**Background**

Survey and inspection crews work from farm tracks and clearings where there is no runway. They need an unmanned fixed-wing aircraft that takes off and lands vertically, then flies long lines with a daylight and a thermal camera. Two people bring it in a van and rig it with hand keys.

**Goals**

- Stay up for at least 3 hours, at a survey speed of no more than 27 m/s.
- Hover for 3 minutes per flight in all, with full lift thrust at least 1.5 times the take-off weight.
- Carry 2.5 kg of payload in the nose, including the camera head.
- Turn the cameras all round, and from 15 degrees above level to straight down.

**Constraints**

- Take-off mass: 30 kg, ready to fly.
- Span: 4.5 m at most. With the wings off, the rest goes into a space 2.5 m long, 1.6 m wide and 0.9 m high.
- Landings at up to 1.5 m/s and 5 degrees off level, on gravel or grass up to 75 mm high. Parked, it must not tip on a 20 degree slope in any direction.
- Gusts and pull-ups of 3 g at full mass. Light rain and strong sun.
- The cameras are given: a daylight block 70 x 36 x 40 mm, 160 g, and a thermal core 34 x 22 x 22 mm, 30 g.
- Volume: 120 aircraft a year.
- Cost: the airframe, without propulsion and electronics, should cost no more than 6,000 euros to make.
- The maker is a light-fabrication workshop for sheet, wood and small metal parts. It has no laminating room, and its tooling budget rules out hardened moulds.

# The design

**What three hours and a vertical start ask for**

1. **Energy.** At 30 kg (294 N), an assumed lift-to-drag ratio of 10 and 24 m/s, drag takes 294 / 10 x 24 = 706 W, or 1.1 kW at the shaft. Three hours on batteries is 3.3 kWh, about 16.5 kg at 0.2 kWh/kg: over half the aircraft. Petrol needs 2 to 3 kg. So a 60 cc flat twin flies the lines, and the main batteries only lift.
2. **Separate lift and cruise.** Tilting rotors would save a propeller. But a front rotor hovers at 92 N, while cruise needs about 33 N in all, so one propeller would suit neither. Four fixed rotors lift and one pusher drives.
3. **Design mass.** The pieces add up to 28.2 kg. With 0.9 kg of cables and 4.2 kg of fuel that is 33.3 kg, 327 N, over the limit. Loads that follow from the weight use 327 N unless stated.
4. **Wing.** 1.15 m² gives a lift coefficient of 0.81 at 24 m/s. Span is 4.0 m.

**Keeping five propellers, a tail and a camera apart**

5. **Twin booms.** A single tail boom would meet the pusher's disc. Two booms, 1,330 mm apart, carry rotors and tail. The gap from rear rotor to pusher is at least 665 - 279.5 - 254 = 131 mm.
6. **Rotors under the booms.** Thrust presses each motor onto its seat, and the wake misses the boom. The blades still pass about 185 mm over the ground. Each rotor leans 5 degrees outward to help yaw.
7. **Inverted V-tail.** Two panels at 35 degrees need two servos and tie the booms together. Twin fins and a tailplane would need a third surface.
8. **Balance.** Packs and power unit sit in the nose. The 5.6 litre tank is centred at 760 mm, close to the balance point at 773 mm, so burning fuel hardly moves it.
9. **Wing joint over the boom.** Body and booms are then 1.41 m wide for the van.

**Carrying rotor thrust into thin skins**

10. **Boom beam.** A 30 x 30 x 1.2 mm 6061 square tube takes the bending; its flat sides suit mounts and bolts. A rear rotor's 140 N, 583 mm behind the last wing bolt, gives 81.6 N m / 1,276 mm³ = 64 MPa against 240; a front rotor gives slightly less. The ASA shells can't do this, since they are cut away for wing and motors. They are fairings.
11. **Torque box.** One front rotor at full thrust twists the centre wing by 185 x 0.485 = 90 N m. Two 4 mm 7075 spars and 0.4 mm 7075 covers form a box. At its narrow end (3,700 mm²) the covers carry 12 N/mm, or 30 MPa. They are about fifteen times stiffer in shear than the skin.
12. **Wing joiner.** At 3 g an outer wing bends its root by 164 N m. The 24.6 mm square joiner with 2.8 mm walls has 1,598 mm³: 103 MPa, or 107 with the full payload, against 240.

**Landing on rough ground**

13. **Front legs.** A bow of 6 mm 7075 springs under an estimated 480 N per foot: 480 x 198 / 288 = 330 MPa at the bend, and at most 428 at the bolt holes, against 500. A 15 mm plywood keel takes it to two frames; one of 12 mm would have only about a twentieth in reserve, and the full payload would use that up.
14. **Rear legs.** A second bow would need a second keel in the tank's bay. A flat 8 mm 7075 fork screws to the aft frame instead, with feet 280 mm apart. A level landing puts about 1,520 N on each arm: 1,520 x 130 / 645 = 306 MPa.

**What each axis needs and has**

- Front rotors: 3.0 N m in hover; motor 4.5 continuous, 6 peak.
- Rear rotors: 2.3 N m; motor 3.5 and 4.5.
- Pusher: about 1.2 kW at 33.3 kg; engine 4 kW.
- Ailerons: 353 Pa x 0.063 m² x 0.065 m x 0.2 = 0.3 N m; servo 1, 2 at stall. Ruddervators need less.
- Throttle: about 0.4 N m; same servo.
- Camera pan and tilt: 0.1 N m each, 0.28 peak. The daylight camera's offset pulls up to 0.16 x 9.81 x 0.026 = 0.041 N m; the whole ball's balance is to be measured. Both axes share one drive design. A pin stops the tilt before its leads wind up.

**Making 120 a year without laminating or hard moulds**

- Skins, fuselage and boom shells: ASA sheet, thermoformed and routed. ASA stands sunlight, and the tools are cheap. Shapes must release from the tool, so wing and booms are split along their seams. One tail top skin fits both sides.
- Frames, ribs and light spars: plywood cut by laser, slotted so that they locate each other.
- Spars, leg fork, pylons and covers: aluminium sheet cut by laser; the bow is also bent.
- Stringers and hinge blocks: sawn spruce.
- Tips, cones, fairings, feet and turret shells: PA12 printed from powder, because no tool would pay.
- Beams, tail tubes, sockets and joiners: sawn from aluminium stock; the joiners are milled and the sockets broached to slide.
- Motor mounts: milled. Turret drives: turned. Tank: rotationally moulded HDPE.
- Bought: engine, motors, propellers, controllers, servos, batteries, avionics, cameras, hinges and fasteners.

**Power, fuel and leads**

- Two 6S 12 Ah packs in series give 44 V through a contactor and a 250 A fuse. Each controller has a 125 A fuse and 10 AWG leads.
- The engine's generator feeds 24 V avionics; a backup battery takes over if it stops.
- The autopilot stops the engine in a landing: a switch on the power board cuts the engine control's supply, and with it pump, injector and ignition.
- Leads run through the ribs and over the beams, with plugs where wings, booms and tail come off.
- The hatch frame walls the tank off from the batteries, and the tank vents ahead of the exhaust.

**Order of assembly and service**

1. Bolt legs and rear fairing to the fuselage tub.
2. Join frames, stringers, longerons and engine in a jig; bond this skeleton in.
3. Screw on the rear fork, then fit turret, avionics, battery shelf and tank.
4. Build the centre wing, bolt it on with four M6, and add the deck.
5. Build each boom on its beam and hang it with four M6.
6. Slide on the tail, then close the booms.
7. Slide on the outer wings, two screws a side.
8. Fit batteries, hatch and, last, propellers.

Batteries lift out under the nose hatch. Pump and filter unscrew from the engine's side.

**Check against the brief**

- Endurance 3 h: to be tested. The full tank allows 1.4 kg/h, and a fill of 2.8 kg 0.93; the estimate is 0.7.
- Survey speed: 24 m/s planned; to be tested.
- Hover 3 min: 9.6 Ah at about 150 A gives 3.8 min; to be tested.
- Thrust 1.5 times weight: with the full payload, motor torque allows 650 / 340 = 1.91, but the propellers may give only about 1.6; to be tested on a stand.
- Payload 2.5 kg: the dampers sag 2 mm, and the balance point moves some 22 mm forward; to be tested. Without the turret the nose needs ballast.
- Camera travel: met, endless pan and 20 up to 110 degrees down, where 15 and 90 are asked. Legs and lift motors cross parts of the level view, and at level and above the body blocks much of the view aft. At 15 degrees up the nose cuts off the top of the daylight picture ahead. The buyer is to be asked whether these blind parts will do; if not, the ball must hang lower, though the legs would still cross its view.
- Take-off mass 30 kg: missed, 33.3 kg, and 34.7 kg with the full payload. The plan was 25.8 kg dry; metal and plastic structure and the lift motors cost the difference. Filling only 2.8 kg of petrol, 4 h at the estimated 0.7 kg/h, would leave 33.3 kg with the full payload. Before release the other 3.3 kg must come out of structure and lift motors, or the buyer must accept that mass.
- Span: met, 4.0 m of 4.5. Van space: met, 2.16 x 1.41 x 0.75 m in 2.5 x 1.6 x 0.9, with joiners drawn out and blades turned fore and aft.
- Landing: to be drop-tested. Banked, the rear stem reaches an estimated 420 MPa of 500. The keel is (15 / 12)² = 1.56 times as strong as one of 12 mm, which the full payload would load to about its limit.
- Rigging: a wing needs one 2.5 mm hand key for its two screws, and its plug is turned by hand; to be tried by two people.
- Tipping: met, 26.8 degrees at worst against 20. Grass 75 mm high: not shown yet, since it depends on the engine having stopped. Parked, the pusher clears the ground by 89 mm, but in a landing 5 degrees nose up a blade that points down clears it by only about 60 mm. So the autopilot stops the engine 10 m up and sinks at no more than 1.5 m/s from there, which gives the propeller 10 / 1.5 = 6.7 s to come to rest. At most a standing blade then dips 75 - 60 = 15 mm into the grass. The time it takes to stop is to be tested; if it is longer, the engine must be cut higher up. An aborted landing needs a restart.
- 3 g: to be tested by loading a wing.
- Light rain: to be tested. The boom hatches' air holes let water reach the potted controllers; if it gets to the plugs behind them, the holes need baffles.
- Sun: to be tested for heat in skins, glue lines and battery bay.
- Cost: not costed. Formed skins, laser-cut flat parts and shared pieces serve it, but material and labour at 120 a year must be priced against the 6,000 euros before release.
- One screw of the boxes on the hatch frame is awkward to reach beside the power board; the box or the board must still be moved.
- The model doesn't yet have the lighter structure and lift motors that the take-off mass requires before release.

design.py (build123d, millimetres) builds the pieces and their assembly, and ends with product, the parts list, where each made piece names the folder of its shop programs. Its other words: bodies: what moves as one, the first standing still; joins: how the copies of a body hold; joints: a tree, each at 0 in the pose drawn; loops: pins that close a linkage; cables: drawn only; order: each copy with the way it comes from, and how far; show: about six seconds of the product at work; bends: pressed aside as the other moves; yearly: how many are made in a year; spec: the ratings, loads, sizes and flows of such a product; drives: what moves each axis; tools: tool points with their payload; balances: it walks, flies, swims or balances. Part 1 of 5:

FILE: design.py
"""Twin-boom hybrid VTOL aircraft: four lift rotors, a petrol pusher and a camera ball.

x runs aft from the nose, y to the right wing, z up from the feet.
"""
import functools
import math
from bisect import bisect

from build123d import *


BOND = 0.15  # glue line between a skin and what lies under it
SLOT, WIDE_SLOT = 0.1, 0.25  # play on each side in a cut slot, and in one that is narrow for its plywood
RIM = 0.09  # from the trimmed rim of a formed half to the middle of its seam
SEAM = 0.5  # gap between neighbouring covers
CLEAR = {2: 2.4, 2.5: 2.9, 3: 3.4, 4: 4.5, 5: 5.5, 6: 6.6}  # ISO 273 holes
PITCH = {2: 0.4, 2.5: 0.45, 3: 0.5, 4: 0.7, 5: 0.8, 6: 1, 12: 1}  # coarse, but for the connectors' M12 x 1
PILOT = 2.1  # for 2.9 tapping screws

# Wing
INCIDENCE, DROOP, DIHEDRAL = 2, 4, 2
SPAR_X, ROOT_Z = 710, 392  # front face of the main spar, and the root chord's height there
STUB_Y, JOINT_Y = 150, 684  # where the centre panel and the outer panel begin
NOSE_X, ROOT_TAIL_X, JOINT_TAIL_X = 587, 962, 918  # leading and trailing edges of the centre wing
OUTER_SPAN, END_NOSE_X, END_TAIL_X = 1206, 678, 876
FOIL = ((0, 0), (0.008, 0.07), (0.2, 0.135), (0.6, 0.08))  # control points of one side of the section, up to its trailing edge
FOIL_INSET, FOIL_END_SLOPE = ((1, 0), (1.1, 1.45), (0, 0.8), (0, 1.35)), 0.2  # how its points move for each mm of wall
UPPER, LOWER, TAIL_FOIL = 1, -0.6, 0.8  # each surface as a share of that curve: wing and tail are 14% thick
SKIN, TRAILING = 0.95, 0.6  # 1 mm sheet, as drawn over the tool, and as trimmed at the trailing edge
TIP_ROWS = ((0, END_NOSE_X, END_TAIL_X, 0), (28, 706, 878, 4), (56, 750, 883, 14), (84, 806, 890, 29), (110, 862, 898, 48))  # span, nose, tail, rise
TIP_WALL, TIP_TENON, LIGHT_Y, LAMP = 1.4, 3, 24, 8
RIB, THICK_RIB, RIB_WEB, RIB_BRIDGE = 3, 6, 3.5, 5  # web round a spar's tenon; bridge that lies in a spar's notch
CENTRE_SPAR, OUTER_SPAR, REAR_SPAR_X = 4, 4, 813
BOX = 0.4  # covers that close the centre spars into a torque box, which carries the booms' pitching moment
CENTRE_RIBS = (8, 135, 262, 390, 488)
OUTER_RIBS = (6, 115, 230, 390, 553, 700, 860, 1030, 1204.5)
SERVO_RIB, FULL_RIBS = 4, 3  # which outer rib holds the servo, and how many reach the trailing edge
WING_STRINGER, NOSE_STRIP = (3, 6), (4.5, 0.8)  # spruce strips that keep the skins from buckling; middle of the one that is bedded in adhesive behind the nose seam
CENTRE_STRINGERS = {UPPER: (626, 668, 746, 780, 850, 884), LOWER: (668, 763, 862)}
OUTER_STRINGERS, SHORT_STRINGER = {UPPER: ((627, 702), (744, 750), (785, 785)), LOWER: ((789, 789),)}, (666, 701)  # x at both ends
LOOM_X, LOOM_HOLE, PANEL_HOLE = 645, 20, 12.2  # cable way through the ribs, and the seat of a GX12 socket at the wing joint
SPAR_WAYS, SPAR_WAY, LIGHT_WAY_X = (472, 653), 10, 767  # where the leads of servo and light cross the outer spar, and the light's runs on
JOINER, JOINER_WALL, SOCKET, SOCKET_WALL = 24.6, 2.8, 28, 1.6  # square tubes, milled from 25 x 3 and broached from 28 x 2 to a sliding fit
LEAD_IN = 1.2  # on joiners, dowels, motor plugs and tail cones
JOINER_RISE, JOINER_IN, JOINER_OUT, JOINER_SCREWS = 10.5, 149, 232, (-84, 76)  # from the wing joint
DOWEL, DOWEL_X, DOWEL_RISE, DOWEL_IN, DOWEL_OUT = 8, 785, 6, 42, 120
WING_BOLT_Y, WING_BOLT_Z = 103, -32
WING_BOLT_EDGE = 24  # from the wing bolts up to the frames' edges
PYLON, PYLON_BOLTS = 2.5, (708, 732, 808, 832)  # plates that carry each boom
SENSOR_AT, PORT, PORT_PLAY = (835, 228), 14, 0.1  # height sensor under the left centre panel; hole of all flush fittings, and their play in it

# Control surfaces
HINGE_X, HINGE_Z, HINGE_GAP, HINGE_PEG = 828, 2.2, 3, 3.5
HINGE_BLOCK, HINGE_REACH = (16, 8), (16, 12)  # blocks behind the spars, in which the pegs of fork and eye are bonded over their whole reach
GAP_SEAL, GAP_SEAL_X = 0.2, (-13, 11)  # film that closes each hinge's gap from above
AILERON_FROM, AILERON_HINGES, END_GAP = 236, (290, 640, 900, 1130), 1.5
LINK, CRANK, LINK_OFFSET, HORN = 71, 28, 20.6, 3  # each link is a parallelogram; its plane lies this far from the servo's ears
ROD_END_LENGTH, PUSHROD = 21, 45
HATCH_X, HATCH_Y, HATCH_LAP, HATCH_COVER = (-38, 24), (3, 52), 4, 1.5  # servo opening, from the output and the ears
BARB, BARB_Y = 0.5, (22, 46)  # how far the cover's two barbs reach under the skin, and where

# Standard servo, 25-tooth spline
SERVO_LENGTH, SERVO_WIDTH, SERVO_EARS, SERVO_EAR, SERVO_HOLES = 40.4, 20, 54.5, 2.5, (49.5, 10)
SERVO_UP, SERVO_DOWN, SERVO_MID = 10, 26.7, -10.1

# Fuselage, from the root chord's plane: x, half width at the chine, half width at the bilge, belly, top of the side, crown
POD_ROWS = ((0, 5, 2, -126, -118, -117), (24, 30, 15, -136, -113, -102), (60, 55, 31, -148, -105, -72), (114, 84, 51, -161, -94, -34),
            (200, 112, 73, -175, -76, 2), (316, 129, 90, -186, -52, 28), (450, 137, 99, -186, -24, 44), (545, 137, 101, -186, -2, 50),
            (620, 136, 101, -186, 3, 50), (750, 133, 101, -180, 3, 50), (870, 123, 95, -168, 3, 50), (930, 115, 89, -159, 3, 47),
            (990, 106, 83, -150, 3, 43), (1050, 97, 77, -141, 3, 37), (1100, 89, 71, -132, 3, 31))
POD_FROM, KNEE_X, POD_END = 24, 580, 1100  # the chine climbs from the nose to the knee and runs level behind it
CHINE_RISE = 11.8
TUB_WALL, HATCH_WALL, DECK_WALL, ROOT_BLEND = 1.5, 1.5, 1.4, 6
DECK_SWELL = 0.25  # at the screws in its edge the deck's sheet is drawn less, and stays so much thicker
FRAME, MAIN_FRAME, FIREWALL = 4, 6, 9
NOSE_FRAME_X, BAY_FRAME_X, HATCH_FRAME_X, AFT_FRAME_X, FIREWALL_X = 134, 316, 581, 961, 1061  # front faces
STRINGER, LOWER_STRINGER, UPPER_STRINGER = (16, 6), (62, -163), (90, -97)  # section and middles
LONGERON, LONGERONS_Z = (12, 6), (-56, -110)  # section and heights of the strips that tie the firewall to the wing's frames
TRAY, TRAY_SIZE, BAY_X, TRAY_FIX_X = 3, (240, 156), 450, 105  # avionics tray; places on tray and shelf count from BAY_X
SHELF, SHELF_END, SHELF_HALF, SHELF_SCREWS, SHELF_WAY_X = 4, 20, (76, 102), (-105, 8), -37  # battery shelf; it leaves the board's plugs open from above
# Batteries and power unit lie in the nose, so that the aircraft balances about 773 behind it, 9 % of the mean chord ahead of its neutral point, with the tank full or empty
PACK, PACK_X, PACK_GAP, PACK_STOP, BACKUP_PACK, BACKUP_X = (190, 69, 61), -149, 34, 6, (136, 61, 30), -278
STRAP, STRAP_X, NOSE_WAY_Z = (20, 1), (-176, -78), -51  # straps, and the height at which leads and hoses pass the nose frame
TANK_X, TANK_Z, TANK_HALF, TANK_ROUND, TANK_WALL = (596, 930), (-148, -26), (68, 86), 20, 3  # 5.6 litres of petrol
FILLER_X, FILLER, FILLER_BORE, FILLER_TOP, FILLER_HOLE = 764, 38, 25, 58, 44  # the neck stands through the deck, in a rubber collar
OUTLET_AT, VALVE_AT, BREATHER_X = (895, 30), (622, -48), 591  # the tank's outlet and vent valve, and the vent's way out, far ahead of the exhaust
SUMP, CLUNK, TANK_STRAP_X = (80, 12), (18, 12), 660  # width and depth of the tank's sump, its pickup and its strap
DRAIN, DRAINS = 5, ((572, 48), (694, 0), (974, 42))  # at the low point of each bay
WALL_WAY, WALL_WAYS_Y, WALL_WAY_Z = 28, (22, 70), 10  # sealed bushes high in the hatch frame, which walls the tank off from batteries and avionics
SEAL = (-0.3, 1.2)  # rubber washers under the covers' screws, 1.5 thick before they are squeezed
CATCH, CATCH_OFFSET, FLANK_CATCH_Z, SPAR_CATCH_Y = 14, 8, 33, 139  # blocks that take the covers' screws
RAIL, RAIL_LAPS, RAIL_PLAY, RAIL_SCREW_Z = 4, (-10, 14), 0.3, 7  # coamings inside the tub's rim, which locate the covers and shed rain
RAILS = {(140, 314): (225,), (322, 579): (395, 545), (967, 1059): (1035,)}  # their ends, and their screws
INLET_X, INLET = 85, 22
SIDE_PORTS = ((392, -100), (872, -128))  # arming key and ignition switch, on the left side
AERIALS_X = (660, 860, 925, 1020)  # two satellite antennas, strobe and radio whip on the deck
PITOT, PITOT_OUT, PITOT_Z = 6, 70, -121
PITOT_END, STATIC_X, STATIC_RISE = 56, 44, 9  # its two nipples
BOARD, BOARD_AT, BOARD_POST = (116, 144, 1.6), (62, 0), 10
BOARD_HOLES = ((-53, -40), (-53, 40), (53, -40), (53, 40), (6, 0))
BOARD_PLUGS = {  # where the board's connectors are; each is keyed and latched, and no two that differ in their pins are of one size
    "main": (36, -30), "backup": (-24, -30), "left": (27, -16), "aft": (27, 0), "right": (27, 16), "autopilot": (-12, 16), "turret": (-22, 0), "radio": (-22, -16),
    "arming": (-8, 0), "strobe": (-3, -16), "navigation": (-37, 14), "starter": (-37, -8), "sensor": (46, 0)}
UNITS = {  # length, width, height of the bought boxes, each held by two M3 screws
    "Autopilot": (90, 52, 22), "Navigation unit": (45, 45, 20), "Radio": (76, 46, 18), "Power unit": (50, 115, 20), "Charger": (76, 34, 18), "Main switch": (80, 44, 40),
    "Engine control": (66, 46, 20), "Ignition box": (63, 28, 22), "Fuel pump": (52, 26, 24), "Fuel filter": (44, 20, 20), "Bus block": (100, 44, 24)}
UNIT_HOLE_IN, UNIT_EAR = 10, (4, 1.5)  # tapped holes below; those next to the tank have ears instead, so that they come off from their own side

# Legs
LEG_X, LEG, LEG_BEND, LEG_SLOPE, LEG_FLAT, LEG_LENGTH = 412, 6, 40, 48, 43, 254  # flat half width under the belly; straight length
LEG_WIDE, LEG_NARROW, LEG_BOLTS = 48, 24, (26, 44)
LEG_PLATE = (88, 15)  # width and thickness of the keel that the legs are bolted to
FOOT, FOOT_SOLE, FOOT_PAD, FOOT_SOCKET = 46, 4, 3, 24
SUPPORT_X, SUPPORT_HEIGHT, SUPPORT_RAKE, SUPPORT_BOLTS = 948, 102, 10, (-24, 30)
SUPPORT_PLATE = (78, 60, 4)  # spreads the rear leg's side load into the belly
# A slim spring leg runs from the aft frame through the rear support, and forks under it to two feet, which keep the aircraft from tipping sideways
REAR_LEG, REAR_LEG_TOP, REAR_LEG_BOLTS, REAR_LEG_HOLE = 8, 27, (18, -2, -58, -82, -106, -130), 23
REAR_LEG_WIDTHS, REAR_FOOT, REAR_FOOT_Z = (14, 20, 10), 32, -380  # at its top, through belly and support, and in each foot
REAR_TRACK, FORK_Z, FORK_SLOPES, FORK_ROUND = 280, (-266, -286), (28, 24), 8  # where the arms' upper and lower edges begin, and how they fall
NUT_PLATE = {3: (12, 0.8, 5.6, 3.5), 5: (18, 1, 8.5, 5.5)}  # by thread: diameter and height of base and barrel

# Camera turret
BALL_X, BALL_Z, BALL, BALL_HOLE, BALL_WALL = 229, -209, 146, 152, 2
BAND, BAND_HALF, CHEEK_Y, COVER_Y, FACE_X, SPLIT_X = 144, 38, 39, 50, -64, -30
HOOD, HOOD_Z, HOOD_TOP = 128, (40, 79), 3
WINDOWS = ((14, 28), (-19, 18))  # height and diameter: daylight, thermal
ZOOM, THERMAL, CAMERA_X, CAMERA_SHELF, ZOOM_SCREWS = (70, 36, 40), (34, 22, 22), -57, (-8, -6), (-14, 4)
TILT_FLANGE_Y, COVER_SCREW_X, FACE_SCREWS = 24, 42, (60, 56)
TILT_RANGE, TILT_OVERRUN = (-110, 20), 2  # the stop lies beyond each end of the range
STOP_PIN, STOP_X, STOP_BOSS, STOP_PLAY = (4, 12), 32, (14, 6), 0.5  # a pin in the yoke's left cheek runs in a curved slot of the ball, so that the cameras' leads can't wind up
DAMPER, TURRET_DAMPERS, SPIDER = 15, 130, 3
# One drive serves pan and tilt; heights from its output flange
SHAFT, SHAFT_BORE, SHAFT_LENGTH, SHAFT_FLANGE, SHAFT_COLLAR, SHAFT_CIRCLE = 17, 13, 40.5, (30, 4), (19.5, 6), 24
RACE, RACE_WIDTH, RACE_LIP, RACES_Z = 26, 5, 23.6, (6, 29)  # bearings 6803
STATOR, STATOR_BORE, STATOR_STACK, STATOR_Z, STATOR_LEDGE = 40, 25.5, 8, 16, 38  # frameless motor 40 x 8
HOUSING, HOUSING_Z, HOUSING_FLANGE, DRIVE_CIRCLE = 44, (5, 31), (60, 3), 53
CAP, CAP_BOSS, CAP_TOP, CAP_SPIGOT, LEAD_HOLE = 2.5, 31, 36.5, 29, (3.5, 17.5)
SPACER, RETAINER, WAVE = (17.1, 3), (16.2, 19.4, 1, 1.1), (21.4, 25.6, 0.3, 1.4)  # bore and length; ring and its DIN 471 groove; wave washer and its working height
SLIP_RING, SLIP_HUB = (25, 32), 8  # how far its case and its rotor reach into the pan shaft, where a soft bush turns the rotor's hub

# Engine, a 60 cc flat twin
ENGINE_Z, ENGINE_HOLES, ENGINE_MOUNT, STANDOFF, ENGINE_LUG = -30, (80, 66), (20, 15), (13, 38), 6
STANDOFF_THREADS = (20, 13)  # M6, for the mount's stud and for the engine's screw
CYLINDER_X, HEAD_Y, HUB_X, THROTTLE_AT = 40, 112, 130, (-26, 22)  # from the back of the lugs
PUSHER, PUSHER_HUB, PUSHER_BOLTS, PUSHER_POSE = 508, (44, 20), 29, 55

# Booms: x, half width, bottom, top
BOOM_Y = 665
BOOM_ROWS = ((202, 6, 257, 267), (214, 16, 255, 278), (236, 27, 253, 293), (278, 36, 252, 312), (335, 38, 254, 327), (410, 38, 262, 338), (500, 38, 266, 347),
             (590, 37, 266, 353), (930, 34, 266, 344), (1150, 31, 265, 331), (1300, 31, 248, 325), (1390, 31, 244, 322), (1460, 30, 248, 319),
             (1560, 27, 262, 314), (1720, 24, 264, 308), (2050, 23, 264, 307), (2072, 19, 268, 303), (2086, 8, 278, 293))
BOOM_SEAM_X, CONE_X = 1328, 1795
BOOM_WALL, CONE_WALL = 1.2, 1.3
BEAM, BEAM_WALL, BEAM_Z, BEAM_X = 30, 1.2, 285, (326, 1972)  # the square tube in each boom
FORMERS_X = (376, 580, 940, 1322, 1334, 1600)
BOOM_HATCH_X, BOOM_HATCH_Z, (BOOM_POST_X, BOOM_POST) = (395, 555), 322, (469, 40)
TIE, TIE_THREAD, TIES = 6, 8, {73: (400,), 64: (955,), 58: (1306, 1350, 1140), 44.5: (1740,), 69: (660,)}  # pins that the shells are screwed to: lengths and places
AIR_IN, AIR_OUT = (8, (405, 421, 437, 453, 497, 513, 529, 545), 7), (10, (425, 455, 495, 525), 14)  # holes, their x and y, through which the front rotor draws air over the controllers
SLEEVES, SLEEVE_WALL, PIN_PLAY = {6: 10, 4: 8}, 1.5, 0.1  # tubes that take the squeeze of the M6 and M4 bolts through the beam
SADDLE_FLOOR, ROUTED = 339, 4.5  # ROUTED: inside corners that the router leaves
VENT_X, VENT_Z = (1440, 1466, 1500), 292
CONE_BOLT_X = 1960
ROTOR_X, MOTOR_Z, ROTOR_POSE = (278, 1415), (271.4, 257), ((8, -10), (-2, 0))  # front and rear; blade angles right and left
MOTOR, MOTOR_HEIGHTS, MOTOR_BOLTS, ROTOR, ROTOR_HUB, ROTOR_BOLTS = 80, (48, 42), 30, 559, (32, 10), 18  # the front motors carry more, and are longer
CANT, SEAT_RISE, MOTOR_GRIP = 5, (2.2, 0), 5  # each rotor leans outward, so that its thrust adds to its drag in yaw; its seat over MOTOR_Z; metal under its screws
MOTOR_ROOM = 4  # from a motor's rim, and from the middle of its seat, to the notch in the boom's shells
MOUNT_PAD, FRONT_BOLTS, REAR_BOLTS, MOUNT_CHEEK = (48, 9), (60, 84), (-22, 22), 3.5  # bolts from the rotor's axis
ESC, ESC_X, ESC_HOLES, RIVET_NUT = (70, 28, 20), (429, 521), 80, (5, 0.8, 8.2)  # both lie under the hatch; hole, head and depth of their nuts
TAIL_PLUG, TAIL_PLUGS_X = (30, 9, 4), (680, 1767)  # the tail's lead parts under the wing and at the cone
BOOM_PLUG, BOOM_PLUG_AT = (32, 18, 26), (600, -6)  # both controllers' leads part here, so that a boom comes off

# Tail
TAIL_SLOPE, TAIL_SWEEP, TAIL_CHORD, TAIL_SPAN = 35, 3.5, 212, 664
TAIL_ROOT = (1820, 55 - BOOM_Y, 327)  # leading edge where the left panel begins
TAIL_HINGE_X, TAIL_HINGES, TAIL_SERVO_Y, TAIL_RIBS = 151, (50, 332, 614), 150, (1.5, 320, 490, 662.5)
TAIL_TUBES, TUBE_WALL, TUBE_OUT, TAIL_LOOM = ((112, 12), (24, 8)), 1, 28, (66, 10)  # x and diameter
APEX_WALL, APEX_RISE, ROOT_STUB = 1.3, 22, 62


# Shapes and places that many pieces share
LOW = (Align.CENTER, Align.CENTER, Align.MIN)
HIGH = (Align.CENTER, Align.CENTER, Align.MAX)


def tan(angle):
    return math.tan(math.radians(angle))


def steps(first, last, count):
    return [first + (last - first) * k / (count - 1) for k in range(count)]


def along(rows, x):
    """The sizes of a table at x, on curves that pass through its rows and never overshoot them."""
    rates = [[(v - u) / (b[0] - a[0]) for u, v in zip(a, b)] for a, b in zip(rows, rows[1:])]
    slopes = [rates[0], *([2 * p * q / (p + q) if p * q > 0 else 0 for p, q in zip(a, b)] for a, b in zip(rates, rates[1:])), rates[-1]]
    if not rows[0][0] <= x <= rows[-1][0]:
        end = 0 if x < rows[0][0] else -1
        return [v + rate * (x - rows[end][0]) for v, rate in zip(rows[end], slopes[end])][1:]
    k = min(bisect([row[0] for row in rows], x), len(rows) - 1) - 1
    h = rows[k + 1][0] - rows[k][0]
    t = (x - rows[k][0]) / h
    return [(1 + 2 * t) * (1 - t) ** 2 * a + t * (1 - t) ** 2 * h * p + t * t * (3 - 2 * t) * b + t * t * (t - 1) * h * q
            for a, b, p, q in zip(rows[k], rows[k + 1], slopes[k], slopes[k + 1])][1:]


def inset(outline, x, wall):
    """The corner points of a shell's section at x, one wall further in. They run from rim to rim, anticlockwise about +x."""
    points, ahead = ([Vector(x, *p) for p in outline(at)] for at in (x, x + 0.5))
    if not wall:
        return points
    normals = [Vector(1, 0, 0).cross(b - a).normalized() for a, b in zip(points, points[1:])]
    moved = []
    for point, then, m, n in zip(points, ahead, normals[:1] + normals, normals + normals[-1:]):
        way = (m + n).normalized()
        moved.append(point + way * (wall * math.hypot(1, 2 * (then - point).dot(way)) / way.dot(m) ** 0.4))
    rim = Vector(1, 0, 0).cross(points[-1] - points[0])
    for end, beside in ((0, 1), (-1, -2)):
        way = points[beside] - points[end]
        moved[end] -= way * ((moved[end] - points[0]).dot(rim) / way.dot(rim))
    return moved


def section(points, past=0):
    """A closed section that rounds off these corner points; with past, its ends run on beyond the rim."""
    knots = [points[0], *((a + b) / 2 for a, b in zip(points[1:-2], points[2:-1])), points[-1]]
    edges = [Edge.make_bezier(a, corner, b) for a, corner, b in zip(knots, points[1:-1], knots[1:])]
    ends = [points[end] + (points[end] - points[beside]).normalized() * past for end, beside in ((-1, -2), (0, 1))]
    closing = [points[-1], *(ends if past else []), points[0]]
    return Wire(edges + [Edge.make_line(a, b) for a, b in zip(closing, closing[1:])])


def hull(outline, stations, wall=0, past=0):
    """The solid under a shell's outside, or with wall the room inside it."""
    return Solid.make_loft([section(inset(outline, x, wall), past) for x in stations])


def block(x0, x1, y0, y1, z0, z1):
    return Solid.make_box(x1 - x0, y1 - y0, z1 - z0, Plane((x0, y0, z0)))


def surface(nose, tail, y, side, wall=0, edge=TRAILING):
    """The upper or lower curve of a wing section, one wall in from its outside."""
    chord, end = tail - nose, (tail - max(wall - edge, 0) / (FOIL_END_SLOPE * abs(side)), y, math.copysign(max(edge - wall, 0), side))
    return Edge.make_bezier(*[(nose + u * chord + wall * aft, y, h * chord * side - wall * math.copysign(down, side)) for (u, h), (aft, down) in zip(FOIL, FOIL_INSET)], end)


def aerofoil(nose, tail, y, wall=0, sides=(UPPER, LOWER)):
    upper, lower = (surface(nose, tail, y, side, wall) for side in sides)
    return Wire([upper, *([Edge.make_line(upper @ 1, lower @ 1)] if (upper @ 1 - lower @ 1).length > 0.01 else []), lower])


def half_foil(nose, tail, y, side, wall=0, past=0, edge=TRAILING):
    """One side of a section, closed on the chord or by past beyond it."""
    curve = surface(nose, tail, y, side, wall, edge)
    beyond = [curve @ end + curve % end * (way * (past + abs((curve @ end).Z)) / abs((curve % end).Z)) for end, way in ((1, 1), (0, -1))]
    closing = [curve @ 1, *(beyond if past else []), curve @ 0]
    return Wire([curve, *(Edge.make_line(a, b) for a, b in zip(closing, closing[1:]))])


def skin(plan, first, last, side):
    """One formed skin between two stations of a panel whose edges plan gives."""
    rims = []
    for y in (first, last):
        outer, inner = (surface(*plan(y), y, side, wall) for wall in (0, SKIN))
        foot = (outer @ 1).X, y, 0
        rims.append(Wire([outer, Edge.make_line(outer @ 1, foot), Edge.make_line(foot, inner @ 1), inner, Edge.make_line(inner @ 0, outer @ 0)]))
    return Solid.make_loft(rims, ruled=True) - block(0, 2000, -2000, 2000, -RIM, RIM)


def layer(plan, span, side, wall, thickness, x0, x1):
    """A thin sheet that follows a panel's surface between two x, one wall in from its outside."""
    rims = []
    for y in span:
        outer, inner = (surface(*plan(y), y, side, depth) for depth in (wall, wall + thickness))
        rims.append(Wire([outer, Edge.make_line(outer @ 1, inner @ 1), inner, Edge.make_line(inner @ 0, outer @ 0)]))
    return Solid.make_loft(rims, ruled=True) & block(x0, x1, -2000, 2000, -60, 60)


def twin(piece):
    """The mirrored piece for the other side."""
    with BuildPart() as other:
        add(piece.mirror(Plane.XZ))
    return other.part


def opposite(place):
    """The place on the other side of the aircraft that answers to this one."""
    plane = Plane(place)
    origin, x_dir, z_dir = (Vector(v.X, -v.Y, v.Z) for v in (plane.origin, plane.x_dir, plane.z_dir))
    return Plane(origin, x_dir, z_dir).location


def each(piece, places):
    return [place * piece for place in places]


def sided(*places):
    """These places on the right side of the aircraft, then on the left."""
    right = [place if place.position.Y > 0 else opposite(place) for place in places]
    return right + [opposite(place) for place in right]


def both(piece, *places):
    return each(piece, sided(*places))


def facing(point, way):
    """A place at point whose z points along way."""
    return Plane(Vector(point), z_dir=Vector(way)).location


def rod(place, d, low, high):
    """A cylinder along a place's z."""
    return Solid.make_cylinder(d / 2, high - low, Plane(place * Pos(0, 0, low)))


def corners(length, width):
    return [(x * length / 2, y * width / 2) for x in (-1, 1) for y in (-1, 1)]


def circle_of(d, count, first=0):
    return [(d / 2 * math.cos(a), d / 2 * math.sin(a)) for a in (math.radians(first + 360 * k / count) for k in range(count))]


def drawn(wire, plane):
    """The face inside a wire that lies parallel to plane, ready for a sketch on that plane."""
    face = Face(plane.to_local_coords(wire))
    face = Pos(0, 0, -face.center().Z) * face
    return face if face.normal_at().Z > 0 else -face


def foil_z(plan, y, x, side, wall=0):
    """Height of a panel's surface over its chord."""
    curve, low, high = surface(*plan(y), 0, side, wall), 0, 1
    for _ in range(24):
        point = curve.position_at((low + high) / 2)
        low, high = ((low + high) / 2, high) if point.X < x else (low, (low + high) / 2)
    return point.Z


def centre_plan(y):
    return NOSE_X, ROOT_TAIL_X + (JOINT_TAIL_X - ROOT_TAIL_X) * y / CENTRE_SPAN


def outer_plan(y):
    return NOSE_X + (END_NOSE_X - NOSE_X) * y / OUTER_SPAN, JOINT_TAIL_X + (END_TAIL_X - JOINT_TAIL_X) * y / OUTER_SPAN


def tail_plan(y):
    return 0, TAIL_CHORD


def tub_outline(x):
    half, bilge, belly, top, _ = along(POD_ROWS, x)
    depth = top - belly
    side = [(half, top), (bilge + 0.45 * (half - bilge), belly + 0.3 * depth), (bilge, belly + 0.02 * depth), (0.62 * bilge, belly), (0.3 * bilge, belly)]
    return [(-y, z) for y, z in side] + side[::-1]


def chine_z(x):
    return (x - KNEE_X) * tan(CHINE_RISE)


def crown(x, rim):
    """The section of a cover that stands on the tub's side at height rim."""
    (y0, z0), (y1, z1) = tub_outline(x)[-1], tub_outline(x)[-2]
    half, top = y0 + (y1 - y0) * (rim - z0) / (z1 - z0), along(POD_ROWS, x)[4]
    side = [(half, rim), (0.82 * half, top - 0.3 * (top - rim)), (0.36 * half, top)]
    return side + [(-y, z) for y, z in side[::-1]]


def hatch_outline(x):
    return crown(x, chine_z(x))


def deck_outline(x):
    return crown(x, 0)


def boom_outline(x):
    """One half of a boom, from its seam below to its seam above."""
    half, bottom, top = along(BOOM_ROWS, x)
    depth = top - bottom
    return [(0, bottom), (0.5 * half, bottom + 0.03 * half), (0.97 * half, bottom + 0.07 * depth), (half, bottom + 0.3 * depth),
            (0.98 * half, top - 0.4 * depth), (0.8 * half, top - 0.03 * depth), (0, top)]


def whole_boom(x, wall=0):
    """The section of both halves of a boom."""
    half = section(inset(boom_outline, x, wall)).edges().filter_by(GeomType.BEZIER)
    return Wire([*half, *(edge.mirror(Plane.XZ) for edge in half)])


def on_top(x, rows=POD_ROWS):
    """A place on the middle line of the pod's or a boom's crown, z outward."""
    top, slope = along(rows, x)[-1], along(rows, x + 0.5)[-1] - along(rows, x - 0.5)[-1]
    return Pos(x, 0, top) * Rot(0, -math.degrees(math.atan(slope)), 0)


def on_belly(x):
    """A place on the belly's middle line, z inward."""
    belly, slope = along(POD_ROWS, x)[2], along(POD_ROWS, x + 0.5)[2] - along(POD_ROWS, x - 0.5)[2]
    return Pos(x, 0, belly) * Rot(0, -math.degrees(math.atan(slope)), 0)


def side_point(x, z, outline=tub_outline, way=1, wall=0):
    """A point of a shell's right side, or with way -1 of its left, one wall in."""
    return max((Vector(v) for v in section(inset(outline, x, wall)).intersect(Axis((x, 0, z), (0, 1, 0)))), key=lambda v: way * v.Y)


def on_side(x, z, outline=tub_outline, way=-1):
    """A place on a shell's left side, or with way 1 on its right, z outward."""
    here, aft, above = (side_point(*at, outline, way) for at in ((x, z), (x + 1, z), (x, z + 1)))
    return facing(here, (aft - here).cross(above - here) * -way)


JOINT_DROP = (JOINT_Y - STUB_Y) * tan(DROOP)
CENTRE_SPAN = math.hypot(JOINT_Y - STUB_Y, JOINT_DROP)
POD = Pos(SPAR_X, 0, ROOT_Z) * Rot(0, INCIDENCE, 0) * Pos(-SPAR_X, 0, 0)  # fuselage and wing lie along the root chord
CHINE = Pos(KNEE_X, 0, 0) * Rot(0, -CHINE_RISE, 0)  # the nose hatch's rim, within the pod
DROOPED = Pos(0, STUB_Y, 0) * Rot(-DROOP, 0, 0)
CENTRE = POD * DROOPED
JOINT = POD * Pos(0, JOINT_Y, -JOINT_DROP)
OUTER = JOINT * Rot(DIHEDRAL, 0, 0)
BOOM = Pos(0, BOOM_Y, 0)
TAIL = Pos(TAIL_ROOT) * Rot(TAIL_SLOPE, 0, 0) * Rot(0, 0, -TAIL_SWEEP)  # the left panel; y runs from the boom up to the apex
TO_X, TO_Y, FLIP = Rot(0, 90, 0), Rot(-90, 0, 0), Rot(180, 0, 0)  # turn a piece's z to +x, to +y, to -z


# Fuselage shells
POD_STATIONS = steps(POD_FROM - 12, POD_END + 12, 35)
HATCH_STATIONS, DECK_STATIONS = steps(POD_FROM - 8, KNEE_X + 24, 22), steps(KNEE_X - 10, POD_END + 6, 14)
SIDE_PLACES = [on_side(x, z) for x, z in SIDE_PORTS]
SUPPORT, BREATHER = on_belly(SUPPORT_X), on_belly(BREATHER_X) * Pos(0, VALVE_AT[1], 0) * FLIP
REAR_LEG_X = AFT_FRAME_X - REAR_LEG / 2
BELLY_Z = along(POD_ROWS, LEG_X)[2]
CATCH_X = (NOSE_FRAME_X + FRAME + CATCH_OFFSET, HATCH_FRAME_X - CATCH_OFFSET - 2, HATCH_FRAME_X + FRAME + CATCH_OFFSET + 2, AFT_FRAME_X + FRAME + CATCH_OFFSET)
NOSE_CUT = CHINE * Pos((POD_FROM - KNEE_X) / math.cos(math.radians(CHINE_RISE)), 0, 0)  # the hatch's front edge


def with_roots(body, side, wall=0, past=12):
    """A body with the wing's roots blended into it; they are formed in one with the tub and the deck."""
    reach = STUB_Y + 10
    roots = Solid.extrude(Face(half_foil(NOSE_X, ROOT_TAIL_X, -reach, side, wall, past, edge=0)), (0, 2 * reach, 0))
    whole = body + roots
    return whole.fillet(ROOT_BLEND + wall, [e for e in new_edges(body, roots, combined=whole) if e.length > 8 and e.center().Z * side > 0])


def above_rim(rise=0):
    """All that lies over the tub's rim."""
    rim = [(0, chine_z(0) + rise), (KNEE_X, rise), (POD_END + 50, rise), (POD_END + 50, 100), (0, 100)]
    return Solid.extrude(Face(Wire.make_polygon([(x, -200, z) for x, z in rim])), (0, 400, 0))


def tub_holes():
    """Place, z outward, and diameter of each drilled hole."""
    return [*((Pos(LEG_X + x, y, BELLY_Z) * FLIP, CLEAR[5]) for x, y in corners(*LEG_BOLTS)),
            *((SUPPORT * Pos(x, 0, 0) * FLIP, CLEAR[4]) for x in SUPPORT_BOLTS), *((place, PORT) for place in SIDE_PLACES), (BREATHER, 4.2),
            (on_belly(REAR_LEG_X) * FLIP, REAR_LEG_HOLE), *((on_belly(x) * Pos(0, y, 0) * FLIP, DRAIN) for x, y in DRAINS)]


def make_tub():
    with BuildPart() as tub:
        add(with_roots(hull(tub_outline, POD_STATIONS, 0, 20), LOWER))
        add(block(POD_FROM, POD_END, -STUB_Y, STUB_Y, -300, 100), mode=Mode.INTERSECT)
        add(above_rim(), mode=Mode.SUBTRACT)
        add(with_roots(hull(tub_outline, POD_STATIONS, TUB_WALL, 20), LOWER, TUB_WALL), mode=Mode.SUBTRACT)
        add(rod(Pos(BALL_X, 0, BALL_Z), BALL_HOLE, 0, 80), mode=Mode.SUBTRACT)
        add([rod(place, d, -6, 4) for place, d in tub_holes()], mode=Mode.SUBTRACT)
    return tub.part


def cover_at(x):
    """Outline and wall of the cover over x, and the height of its rim."""
    return (hatch_outline, HATCH_WALL, chine_z(x)) if x < KNEE_X else (deck_outline, DECK_WALL, 0)


def rail_screws(*rails, under=False):
    """Where the screws of these rails pass the cover's right edge, or under it meet their inserts; z outward."""
    def place(x):
        cover, wall, rim = cover_at(x)
        return on_side(x, rim + RAIL_SCREW_Z, cover, 1) * Pos(0, 0, -wall - 2 * RAIL_PLAY if under else DECK_SWELL if x > KNEE_X else 0)
    return [place(x) for k in rails for x in list(RAILS.values())[k]]


def hatch_holes():
    holes = [(on_top(INLET_X), INLET), *((on_top(x), CLEAR[4]) for x in CATCH_X[:2]), *((place, CLEAR[3]) for place in sided(*rail_screws(0, 1)))]
    return [(CHINE.inverse() * place, d) for place, d in holes]


def make_nose_hatch():
    """Built on its rim, which lies at z = 0."""
    level = CHINE.inverse()
    with BuildPart() as hatch:
        add(level * hull(hatch_outline, HATCH_STATIONS, 0, 1))
        add(block((level * NOSE_CUT).position.X + SEAM, 50, -200, 200, RIM, 200), mode=Mode.INTERSECT)
        add(level * block(KNEE_X - SEAM, 700, -200, 200, -50, 200), mode=Mode.SUBTRACT)
        add(level * hull(hatch_outline, HATCH_STATIONS, HATCH_WALL, 3), mode=Mode.SUBTRACT)
        add([rod(place, d, -8, 4) for place, d in hatch_holes()], mode=Mode.SUBTRACT)
    return hatch.part


def on_root(x):
    """A place on top of the right wing's root, z outward."""
    z, aft = (foil_z(centre_plan, 0, at, UPPER) for at in (x, x + 1))
    return Pos(x, SPAR_CATCH_Y, z - TRAILING * ((x - NOSE_X) / (ROOT_TAIL_X - NOSE_X)) ** 1.6) * Rot(0, math.degrees(math.atan(z - aft)), 0)


FLANK = on_side(CATCH_X[2], FLANK_CATCH_Z, deck_outline, 1)
EDGE_CATCHES = [Pos(FLANK.position) * Rot(-Plane(FLANK).z_dir.get_angle(Vector(0, 0, 1)), 0, 0), *(on_root(x + CENTRE_SPAR + CATCH_OFFSET) for x in (SPAR_X, REAR_SPAR_X))]
EDGE_SEATS = [place * Pos(0, 0, -DECK_WALL - RAIL_PLAY) for place in EDGE_CATCHES]  # the deck's edge is screwed to the hatch frame and to both spars


def deck_holes():
    return [*((place, CLEAR[4]) for place in (*map(on_top, CATCH_X[2:]), *sided(*EDGE_CATCHES))), *((place, CLEAR[3]) for place in sided(*rail_screws(2))),
            *((on_top(x), PORT) for x in AERIALS_X), (on_top(FILLER_X), FILLER_HOLE)]


def deck_room():
    return with_roots(hull(deck_outline, DECK_STATIONS, DECK_WALL, 6), UPPER, DECK_WALL, 4)


def make_deck():
    with BuildPart() as deck:
        add(with_roots(hull(deck_outline, DECK_STATIONS, 0, 6), UPPER, past=4))
        add(block(KNEE_X, POD_END, -STUB_Y, STUB_Y, 2 * RIM, 100), mode=Mode.INTERSECT)
        add(deck_room(), mode=Mode.SUBTRACT)
        add([rod(place, d, -8, 4) for place, d in deck_holes()], mode=Mode.SUBTRACT)
    return deck.part


def make_nose_cone():
    stations = steps(0, POD_FROM + 12, 5)
    with BuildPart() as cone:
        add(hull(tub_outline, stations))
        add(above_rim(0.2), mode=Mode.SUBTRACT)
        add(block(POD_FROM - BOND, 60, -60, 60, -200, 0), mode=Mode.SUBTRACT)
        with BuildPart():
            add(hull(hatch_outline, stations))
            add(NOSE_CUT * block(-1, 60, -60, 60, -30, 60), mode=Mode.SUBTRACT)
        with BuildPart():  # spigot, bonded into the tub
            add(hull(tub_outline, steps(POD_FROM - 4, POD_FROM + 12, 4), TUB_WALL + BOND))
            add(above_rim(-0.5), mode=Mode.SUBTRACT)
        add(rod(Pos(0, 0, PITOT_Z) * TO_X, PITOT + 0.2, -5, 60), mode=Mode.SUBTRACT)
    return cone.part


def catch(seat, reach):
    """A block on a frame's aft face, with an insert square to the cover above; reach: from the frame to the screw."""
    tilt = Location((0, 0, 0), seat.orientation)
    with BuildPart() as piece:
        add(tilt * block(-20, CATCH / 2, -CATCH / 2, CATCH / 2, -CATCH, 0))
        add(block(-40, -reach, -20, 20, -40, 20), mode=Mode.SUBTRACT)
        add([rod(tilt, 5, -6, 0), rod(tilt, CLEAR[4], -CATCH, 0)], mode=Mode.SUBTRACT)
    return piece.part


def catch_seat(k):
    """Where the screw of catch k meets its block."""
    return on_top(CATCH_X[k]) * Pos(0, 0, -(HATCH_WALL if k < 2 else DECK_WALL) - 0.1)


def make_nose_catch():
    return catch(catch_seat(0), catch_seat(0).position.X - NOSE_FRAME_X - FRAME)


def make_seam_catch():
    return catch(catch_seat(2), CATCH_OFFSET + 2)


def make_deck_catch():
    return catch(catch_seat(3), catch_seat(3).position.X - AFT_FRAME_X - FRAME)


def make_spar_catch(k):
    seat = EDGE_SEATS[1 + k]
    return catch(seat, seat.position.X - (SPAR_X, REAR_SPAR_X)[k] - CENTRE_SPAR)


def rail_section(x):
    cover, wall, rim = cover_at(x)
    side = [side_point(x, rim + z, wall=TUB_WALL + BOND) for z in (RAIL_LAPS[0], -1)]
    side += [side_point(x, rim + z, cover, wall=wall + RAIL_PLAY) for z in (0.1, RAIL_SCREW_Z, RAIL_LAPS[1])]
    return Wire.make_polygon(side + [point - Vector(0, RAIL, 0) for point in side[::-1]])


@functools.cache
def make_rail_right(k):
    """A coaming, bonded inside the tub's rim, with bosses for the screws in the cover's edge"""
    seats = rail_screws(k, under=True)
    with BuildPart() as rail:
        add(Solid.make_loft([rail_section(x) for x in steps(*list(RAILS)[k], 7)]))
        add([rod(seat, 9, -6, 0) for seat in seats])
        add([rod(seat, *size) for seat in seats for size in ((5, 0, 2), (4, -4, 0), (CLEAR[3], -6, 0))], mode=Mode.SUBTRACT)
    return rail.part


def make_rail_left(k):
    return twin(make_rail_right(k))


# Fuselage frames
MAIN_FRAME_X, REAR_FRAME_X = SPAR_X - MAIN_FRAME, REAR_SPAR_X + CENTRE_SPAR
TURRET = Pos(BALL_X, 0, BALL_Z)
SPIDER_Z = BALL_Z + HOOD_Z[1] + HOUSING_Z[1] - HOUSING_FLANGE[1] - SPIDER
TURRET_DECK_Z = SPIDER_Z - DAMPER - FRAME
TRAY_Z = LOWER_STRINGER[1] + STRINGER[1] / 2 + DAMPER
SHELF_Z = UPPER_STRINGER[1] + STRINGER[1] / 2
ENGINE = Pos(FIREWALL_X + FIREWALL + ENGINE_MOUNT[1] + STANDOFF[1], 0, ENGINE_Z)
THROTTLE_SERVO = ENGINE * Pos(THROTTLE_AT[0] - LINK, THROTTLE_AT[1] - LINK_OFFSET, 0)
THROTTLE_PLATE_Y = THROTTLE_SERVO.position.Y - THICK_RIB / 2
TAB = 20
ON_TRAY = {"Autopilot": Pos(-60, 0), "Navigation unit": Pos(-66, 52), "Radio": Pos(-59, -52)}
ON_SHELF = {"Main switch": Pos(-5, 0) * Rot(0, 0, 90)}
ON_NOSE_FRAME = {"Power unit": Pos(0, -99) * Rot(0, 0, 90)}
ON_HATCH_FRAME = {"Bus block": Pos(0, -44), "Charger": Pos(16, -92)}
ON_AFT_FRAME = {"Engine control": Pos(-50, -50) * Rot(0, 0, 90), "Ignition box": Pos(58, -44) * Rot(0, 0, 90),
                "Fuel pump": Pos(-42, -118), "Fuel filter": Pos(42, -118)}
EARED = ON_HATCH_FRAME | ON_AFT_FRAME


def unit_holes(units):
    return [place * (Pos(0, way * (UNITS[name][1] / 2 + UNIT_EAR[0])) if name in EARED else Pos(way * (UNITS[name][0] / 2 - UNIT_HOLE_IN), 0))
            for name, place in units.items() for way in (-1, 1)]


def frame_face(x, thickness, margin=0):
    """The fuselage's inside over a frame's thickness, less the glue line and margin."""
    at = x if x < KNEE_X else x + thickness
    cover, wall, rim = cover_at(at)
    low = drawn(section(inset(tub_outline, at, TUB_WALL + BOND + margin), 20), Plane.YZ)
    high = drawn(section(inset(cover, at, wall + 0.3 + margin), 20), Plane.YZ)
    under, over = (Pos(0, rim + way * 200) * Face.make_rect(400, 400) for way in (-1, 1))
    if x < KNEE_X:  # the nose narrows upward as well, so that the frame can be lowered in
        high = high & drawn(section(inset(tub_outline, at, TUB_WALL + BOND + margin), 200), Plane.YZ)
    return ((low & under) + (high & over)).faces()[0]


def stringer_holes():
    return [Pos(way * y, z) * Face.make_rect(*(size + 2 * SLOT for size in STRINGER)) for y, z in (LOWER_STRINGER, UPPER_STRINGER) for way in (-1, 1)]

def longeron_edge(k, x):
    """How far out a longeron meets the tub."""
    return side_point(x, LONGERONS_Z[k] - LONGERON[1] / 2, wall=TUB_WALL + BOND).Y


def longeron_notches(x, play=SLOT):
    """In the edge of a frame whose aft face is at x."""
    return [Pos(way * (longeron_edge(k, x) - SLOT), z + play - SLOT) * Face.make_rect(2 * LONGERON[0], LONGERON[1] + 2 * play) for k, z in enumerate(LONGERONS_Z) for way in (-1, 1)]


def deck_slots():
    return [Pos(way * 2 * TAB, TURRET_DECK_Z + FRAME / 2) * Face.make_rect(TAB + 2 * SLOT, FRAME + 2 * SLOT) for way in (-1, 1)]


def throttle_slot(play=SLOT):
    return Pos(THROTTLE_PLATE_Y, ENGINE_Z) * Face.make_rect(THICK_RIB + 2 * play, TAB + 2 * SLOT)


def make_nose_frame():
    with BuildPart() as frame:
        with BuildSketch(Plane.YZ):
            add(frame_face(NOSE_FRAME_X, FRAME))
            add(deck_slots(), mode=Mode.SUBTRACT)
            with Locations((0, SHELF_Z + SHELF / 2)):  # for the shelf's tongue
                Rectangle(2 * TAB + 4 * SLOT, SHELF + 3 * SLOT, mode=Mode.SUBTRACT)
            with Locations((0, -143)):
                SlotOverall(84, 22, mode=Mode.SUBTRACT)
            with Locations((0, NOSE_WAY_Z - 1)):
                SlotOverall(56, 20, mode=Mode.SUBTRACT)
            with Locations(*unit_holes(ON_NOSE_FRAME)):
                Circle(CLEAR[3] / 2, mode=Mode.SUBTRACT)
        extrude(amount=FRAME)
    return frame.part


def make_bay_frame():
    """Open above, so that the batteries lift out."""
    with BuildPart() as frame:
        with BuildSketch(Plane.YZ):
            add(frame_face(BAY_FRAME_X, FRAME))
            add(deck_slots() + stringer_holes(), mode=Mode.SUBTRACT)
            for width, z in ((2 * SHELF_HALF[1] + 2, SHELF_Z), (300, -34)):
                with Locations((0, z)):
                    Rectangle(width, 200, align=(Align.CENTER, Align.MIN), mode=Mode.SUBTRACT)
            with Locations((0, -152)):
                SlotOverall(84, 34, mode=Mode.SUBTRACT)
        extrude(amount=FRAME)
    return frame.part


WALL_WAYS = [(way * y, WALL_WAY_Z) for y in WALL_WAYS_Y for way in (1, -1)]


def make_hatch_frame():
    with BuildPart() as frame:
        with BuildSketch(Plane.YZ):
            add(frame_face(HATCH_FRAME_X, FRAME))
            add(stringer_holes(), mode=Mode.SUBTRACT)
            with Locations(*WALL_WAYS):
                Circle(WALL_WAY / 2, mode=Mode.SUBTRACT)
            with Locations(*unit_holes(ON_HATCH_FRAME)):
                Circle(CLEAR[3] / 2, mode=Mode.SUBTRACT)
        extrude(amount=FRAME)
    return frame.part


def tank_face(play=0):
    """The tank's section; with play, the cradle for it, open above."""
    lean = (TANK_HALF[1] - TANK_HALF[0]) / (TANK_Z[1] - TANK_Z[0])
    top = 20 if play else TANK_Z[1]
    with BuildSketch() as face:
        side = [(TANK_HALF[0] + play, TANK_Z[0] - play), (TANK_HALF[0] + play + lean * (top - TANK_Z[0]), top)]
        Polygon(*side, *[(-y, z) for y, z in side[::-1]], align=None)
        fillet(face.vertices().group_by(Axis.Y)[0] if play else face.vertices(), TANK_ROUND)
    return face.sketch


def cradle(x, holes=()):
    """A frame that cradles the tank and is closed by a wing spar."""
    room = tank_face(0.3)
    with BuildPart() as frame:
        with BuildSketch(Plane.YZ):
            add(frame_face(x, MAIN_FRAME))
            add([room, *holes, *longeron_notches(x + MAIN_FRAME), Pos(0, WING_BOLT_Z + WING_BOLT_EDGE + 100) * Face.make_rect(400, 200)], mode=Mode.SUBTRACT)
            with Locations((0, along(POD_ROWS, x)[2] + TUB_WALL)):  # lets what is spilt run to the drain
                Circle(DRAIN, mode=Mode.SUBTRACT)
            with Locations((-WING_BOLT_Y, WING_BOLT_Z), (WING_BOLT_Y, WING_BOLT_Z)):
                Circle(CLEAR[6] / 2, mode=Mode.SUBTRACT)
        extrude(amount=MAIN_FRAME)
    return frame.part


def make_main_frame():
    return cradle(MAIN_FRAME_X, stringer_holes())


def make_rear_frame():
    return cradle(REAR_FRAME_X)


AFT_WAYS = ((-64, 4), (64, 6))  # for looms and the fuel hose


def make_aft_frame():
    with BuildPart() as frame:
        with BuildSketch(Plane.YZ):
            add(frame_face(AFT_FRAME_X, FRAME))
            add([throttle_slot(), *longeron_notches(AFT_FRAME_X + FRAME)], mode=Mode.SUBTRACT)
            with Locations(*[(0, z) for z in REAR_LEG_BOLTS]):
                Circle(CLEAR[5] / 2, mode=Mode.SUBTRACT)
            with Locations((0, along(POD_ROWS, AFT_FRAME_X + FRAME)[2] + TUB_WALL + BOND + SUPPORT_PLATE[2] + 2 * SLOT)):  # it stands on the support's plate
                Rectangle(SUPPORT_PLATE[1] + 4 * SLOT, 20, align=(Align.CENTER, Align.MAX), mode=Mode.SUBTRACT)
            with Locations(*unit_holes(ON_AFT_FRAME)):
                Circle(CLEAR[3] / 2, mode=Mode.SUBTRACT)
            with Locations(*AFT_WAYS):
                Circle(12, mode=Mode.SUBTRACT)
        extrude(amount=FRAME)
    return frame.part


FIREWALL_WAYS, FIREWALL_WAY = ((-68, -40), (68, -40), (0, -104), (0, 10)), 18


def make_firewall():
    with BuildPart() as wall:
        with BuildSketch(Plane.YZ):
            add(frame_face(FIREWALL_X, FIREWALL))
            add([throttle_slot(WIDE_SLOT), *longeron_notches(FIREWALL_X + FIREWALL, WIDE_SLOT)], mode=Mode.SUBTRACT)
            with Locations((0, ENGINE_Z)):
                with GridLocations(*ENGINE_HOLES, 2, 2):
                    Circle(CLEAR[6] / 2, mode=Mode.SUBTRACT)
            with Locations((THROTTLE_AT[1], ENGINE_Z - CRANK + 4)):  # for the throttle link
                SlotOverall(22, 13, rotation=90, mode=Mode.SUBTRACT)
            with Locations(*FIREWALL_WAYS):
                Circle(FIREWALL_WAY / 2, mode=Mode.SUBTRACT)
        extrude(amount=FIREWALL)
    return wall.part


def servo_window():
    """The opening and screw holes for a servo whose output is at the origin."""
    return [Pos(SERVO_MID, 0) * Face.make_rect(SERVO_LENGTH + 0.5, SERVO_WIDTH + 0.5),
            *(Pos(SERVO_MID + x, y) * Face(Wire.make_circle(CLEAR[3] / 2)) for x, y in corners(*SERVO_HOLES))]


def make_throttle_plate():
    front, back = (x - THROTTLE_SERVO.position.X for x in (AFT_FRAME_X + FRAME, FIREWALL_X))
    with BuildPart() as plate:
        with BuildSketch(Plane.XZ):
            with Locations(((front + back) / 2, 0)):
                Rectangle(back - front, 36)
                Rectangle(back - front + 2 * FRAME, TAB)
            add(servo_window(), mode=Mode.SUBTRACT)
        extrude(amount=THICK_RIB / 2, both=True)
    return plate.part


def stringer(hole, places):
    with BuildPart() as bar:
        add(block(BAY_FRAME_X - BAY_X, SPAR_X - BAY_X, -STRINGER[0] / 2, STRINGER[0] / 2, -STRINGER[1] / 2, STRINGER[1] / 2))
        with Locations(*[(x, 0) for x in places]):
            Hole(hole / 2)
    return bar.part


def make_lower_stringer():
    return stringer(CLEAR[4], (-TRAY_FIX_X, TRAY_FIX_X))


def make_upper_stringer():
    return stringer(PILOT, SHELF_SCREWS)


def make_longeron(k):
    """It follows the tub's right side from the main frame to the firewall; turned over, it fits the left."""
    edge = [(x, longeron_edge(k, x)) for x in steps(MAIN_FRAME_X, FIREWALL_X + FIREWALL, 13)]
    with BuildPart() as longeron:
        with BuildSketch():
            with BuildLine():
                outer, inner = Spline(*edge), Spline(*[(x, y - LONGERON[0]) for x, y in edge])
                Line(outer @ 0, inner @ 0)
                Line(outer @ 1, inner @ 1)
            make_face()
        extrude(amount=LONGERON[1] / 2, both=True)
    return longeron.part


def make_turret_deck():
    front, back = NOSE_FRAME_X + FRAME - BALL_X, BAY_FRAME_X - BALL_X
    side = [(front, 72), (front + 40, 86), (0, 96), (back, 102)]
    with BuildPart() as deck:
        with BuildSketch():
            Polygon(*[(x, -y) for x, y in side], *side[::-1], align=None)
            with Locations(*[((front + back) / 2, way * 2 * TAB) for way in (-1, 1)]):
                Rectangle(back - front + 2 * FRAME, TAB)
            Circle(BALL / 2 + 2, mode=Mode.SUBTRACT)
            with GridLocations(TURRET_DAMPERS, TURRET_DAMPERS, 2, 2):
                Circle(CLEAR[4] / 2, mode=Mode.SUBTRACT)
        extrude(amount=FRAME)
    return deck.part


def make_tray():
    with BuildPart() as tray:
        with BuildSketch():
            RectangleRounded(*TRAY_SIZE, 10)
            with GridLocations(2 * TRAY_FIX_X, 2 * LOWER_STRINGER[0], 2, 2):
                Circle(CLEAR[4] / 2, mode=Mode.SUBTRACT)
            with Locations(*unit_holes(ON_TRAY), *[Pos(BOARD_AT) * Pos(x, y) for x, y in BOARD_HOLES]):
                Circle(CLEAR[3] / 2, mode=Mode.SUBTRACT)
            with Locations(*[(BOARD_AT[0], y) for y in (-32, 32)]):
                SlotOverall(76, 36, mode=Mode.SUBTRACT)
        extrude(amount=TRAY)
    return tray.part


PACKS_HALF, PACK_END = PACK_GAP / 2 + PACK[1], PACK_X + PACK[0] / 2
STRAP_HALF = UPPER_STRINGER[0] + STRINGER[0] / 2
SHELF_HOLES = [(x, way * UPPER_STRINGER[0]) for x in SHELF_SCREWS for way in (-1, 1)]


def make_shelf():
    """Its tongue lies in the nose frame, its back on the bay frame and the upper stringers."""
    front = NOSE_FRAME_X + FRAME + SLOT - BAY_X
    side = [(front - FRAME, TAB), (front, TAB), (front, SHELF_HALF[0]), (BALL_X - BAY_X, SHELF_HALF[1]), (SHELF_END, SHELF_HALF[1])]
    with BuildPart() as shelf:
        with BuildSketch():
            Polygon(*[(x, -y) for x, y in side], *side[::-1], align=None)
            with Locations(*SHELF_HOLES, *unit_holes(ON_SHELF)):
                Circle(CLEAR[3] / 2, mode=Mode.SUBTRACT)
            for x, half in ((BACKUP_X, BACKUP_PACK[0] / 2), (STRAP_X[0], PACKS_HALF), (STRAP_X[1], STRAP_HALF)):  # notches for the straps
                with Locations(*[(x, way * (half + 20)) for way in (-1, 1)]):
                    Rectangle(STRAP[0] + 2, 40, mode=Mode.SUBTRACT)
            with Locations((BALL_X - BAY_X, 0)):  # clears the pan drive
                Circle(HOUSING_FLANGE[0] / 2 + 4, mode=Mode.SUBTRACT)
            with Locations((SHELF_WAY_X, 0)):
                SlotOverall(40, 16, rotation=90, mode=Mode.SUBTRACT)
        extrude(amount=SHELF)
    return shelf.part


def make_battery_stop():
    """Keeps the lift batteries apart and in their place; its origin is at their aft end."""
    with BuildPart() as stop:
        with BuildSketch():
            Rectangle(PACK_END - STRAP_X[0], PACK_GAP - 2 * SLOT, align=(Align.MAX, Align.CENTER))
            Rectangle(8, 100, align=(Align.MIN, Align.CENTER))
        extrude(amount=PACK_STOP)
    return stop.part


def tank_outside():
    face = tank_face()
    with BuildPart() as tank:
        with BuildSketch(Plane.YZ.offset(TANK_X[0])):
            add(face)
        extrude(amount=TANK_X[1] - TANK_X[0])
        fillet(tank.faces().filter_by(Axis.X).edges(), TANK_ROUND - 4)
        with BuildSketch(Pos((SPAR_X + REAR_FRAME_X) / 2, 0, TANK_Z[0])):  # the sump lies between the cradles, and keeps the tank from sliding
            RectangleRounded(REAR_FRAME_X - SPAR_X - 4, SUMP[0], 12)
        extrude(amount=-SUMP[1], taper=3)
        fillet(tank.faces().filter_by(Plane.XY).sort_by(Axis.Z)[1].inner_wires()[0].edges(), 2)
        fillet(tank.faces().sort_by(Axis.Z)[0].edges(), 5)
        add(rod(Pos(FILLER_X, 0, 0), FILLER, TANK_Z[1] - 5, FILLER_TOP))
        fillet(tank.edges().filter_by(GeomType.CIRCLE).filter_by(lambda e: abs(e.radius - FILLER / 2) < 0.01), 5)
    return tank.part


def tank_holes():
    return [(Pos(FILLER_X, 0, FILLER_TOP), FILLER_BORE), *((Pos(x, y, TANK_Z[1]), 8) for x, y in (OUTLET_AT, VALVE_AT))]


def make_tank():
    outside = tank_outside()
    room = offset(outside, -TANK_WALL)
    with BuildPart() as tank:
        add(outside)
        add(room, mode=Mode.SUBTRACT)
        add([rod(place, d, -8, 1) for place, d in tank_holes()], mode=Mode.SUBTRACT)
    return tank.part


def make_power_board():
    with BuildPart() as board:
        with BuildSketch():
            Rectangle(*BOARD[:2])
            with Locations(*BOARD_HOLES):
                Circle(1.6, mode=Mode.SUBTRACT)
        extrude(amount=BOARD[2])
    return board.part


# Legs
LEG_END = Pos(0, LEG_FLAT, -LEG - LEG_BEND) * Rot(-LEG_SLOPE, 0, 0) * Pos(0, LEG_LENGTH, LEG_BEND + LEG / 2)  # y runs down the right leg
FOOT_SCREW = 11  # from the leg's end


def make_leg_bow():
    """Its top face lies at z = 0."""
    with BuildPart() as bow:
        Box(LEG_WIDE, LEG_FLAT, LEG, align=(Align.CENTER, Align.MIN, Align.MAX))
        revolve(bow.faces().sort_by(Axis.Y)[-1], Axis((0, LEG_FLAT, -LEG - LEG_BEND), (-1, 0, 0)), LEG_SLOPE)
        with BuildSketch(Plane(LEG_END)):
            side = [(LEG_WIDE / 2, -LEG_LENGTH), (LEG_NARROW / 2, -FOOT_SOCKET - 4), (LEG_NARROW / 2, 0)]
            Polygon(*side, *[(-x, y) for x, y in side[::-1]], align=None)
            with Locations((0, -FOOT_SCREW)):
                Circle(2, mode=Mode.SUBTRACT)
        extrude(amount=LEG / 2, both=True)
        mirror(about=Plane.XZ)
        with GridLocations(*LEG_BOLTS, 2, 2):
            Hole(CLEAR[5] / 2)
    return bow.part


def make_leg_plate():
    """A keel that carries the legs' load to the frames ahead and behind"""
    front, back = BAY_FRAME_X + FRAME + SLOT - LEG_X, HATCH_FRAME_X - SLOT - LEG_X
    with BuildPart() as plate:
        with BuildSketch():
            with Locations(((front + back) / 2, 0)):
                RectangleRounded(back - front, LEG_PLATE[0], 3)
            with GridLocations(*LEG_BOLTS, 2, 2):
                Circle(CLEAR[5] / 2, mode=Mode.SUBTRACT)
        extrude(amount=LEG_PLATE[1])
    return plate.part


IN_FOOT = Pos(4, 0, FOOT_SOLE + 3) * Rot(0, LEG_SLOPE, 0)  # the leg's end in the foot; x runs down the leg
FOOT_AT = LEG_END * Rot(0, 0, 90) * IN_FOOT.inverse()


def make_foot():
    with BuildPart() as foot:
        Cylinder(FOOT / 2, FOOT_SOLE, align=LOW)
        fillet(foot.edges().group_by(Axis.Z)[-1], 2)
        with BuildSketch(Plane(IN_FOOT * TO_X)):
            RectangleRounded(LEG + 6, LEG_NARROW + 6, 3)
        extrude(amount=-FOOT_SOCKET)
        with BuildSketch(Plane(IN_FOOT * TO_X)):
            RectangleRounded(LEG + 6, LEG_NARROW + 6, 3)
        extrude(amount=12)
        split(bisect_by=Plane.XY)
        add(IN_FOOT * block(-40, 0, -LEG_NARROW / 2 - 0.2, LEG_NARROW / 2 + 0.2, -LEG / 2 - 0.2, LEG / 2 + 0.2), mode=Mode.SUBTRACT)
        add(rod(IN_FOOT * Pos(-FOOT_SCREW, 0, 0), CLEAR[4], 0, 10), mode=Mode.SUBTRACT)
    return foot.part
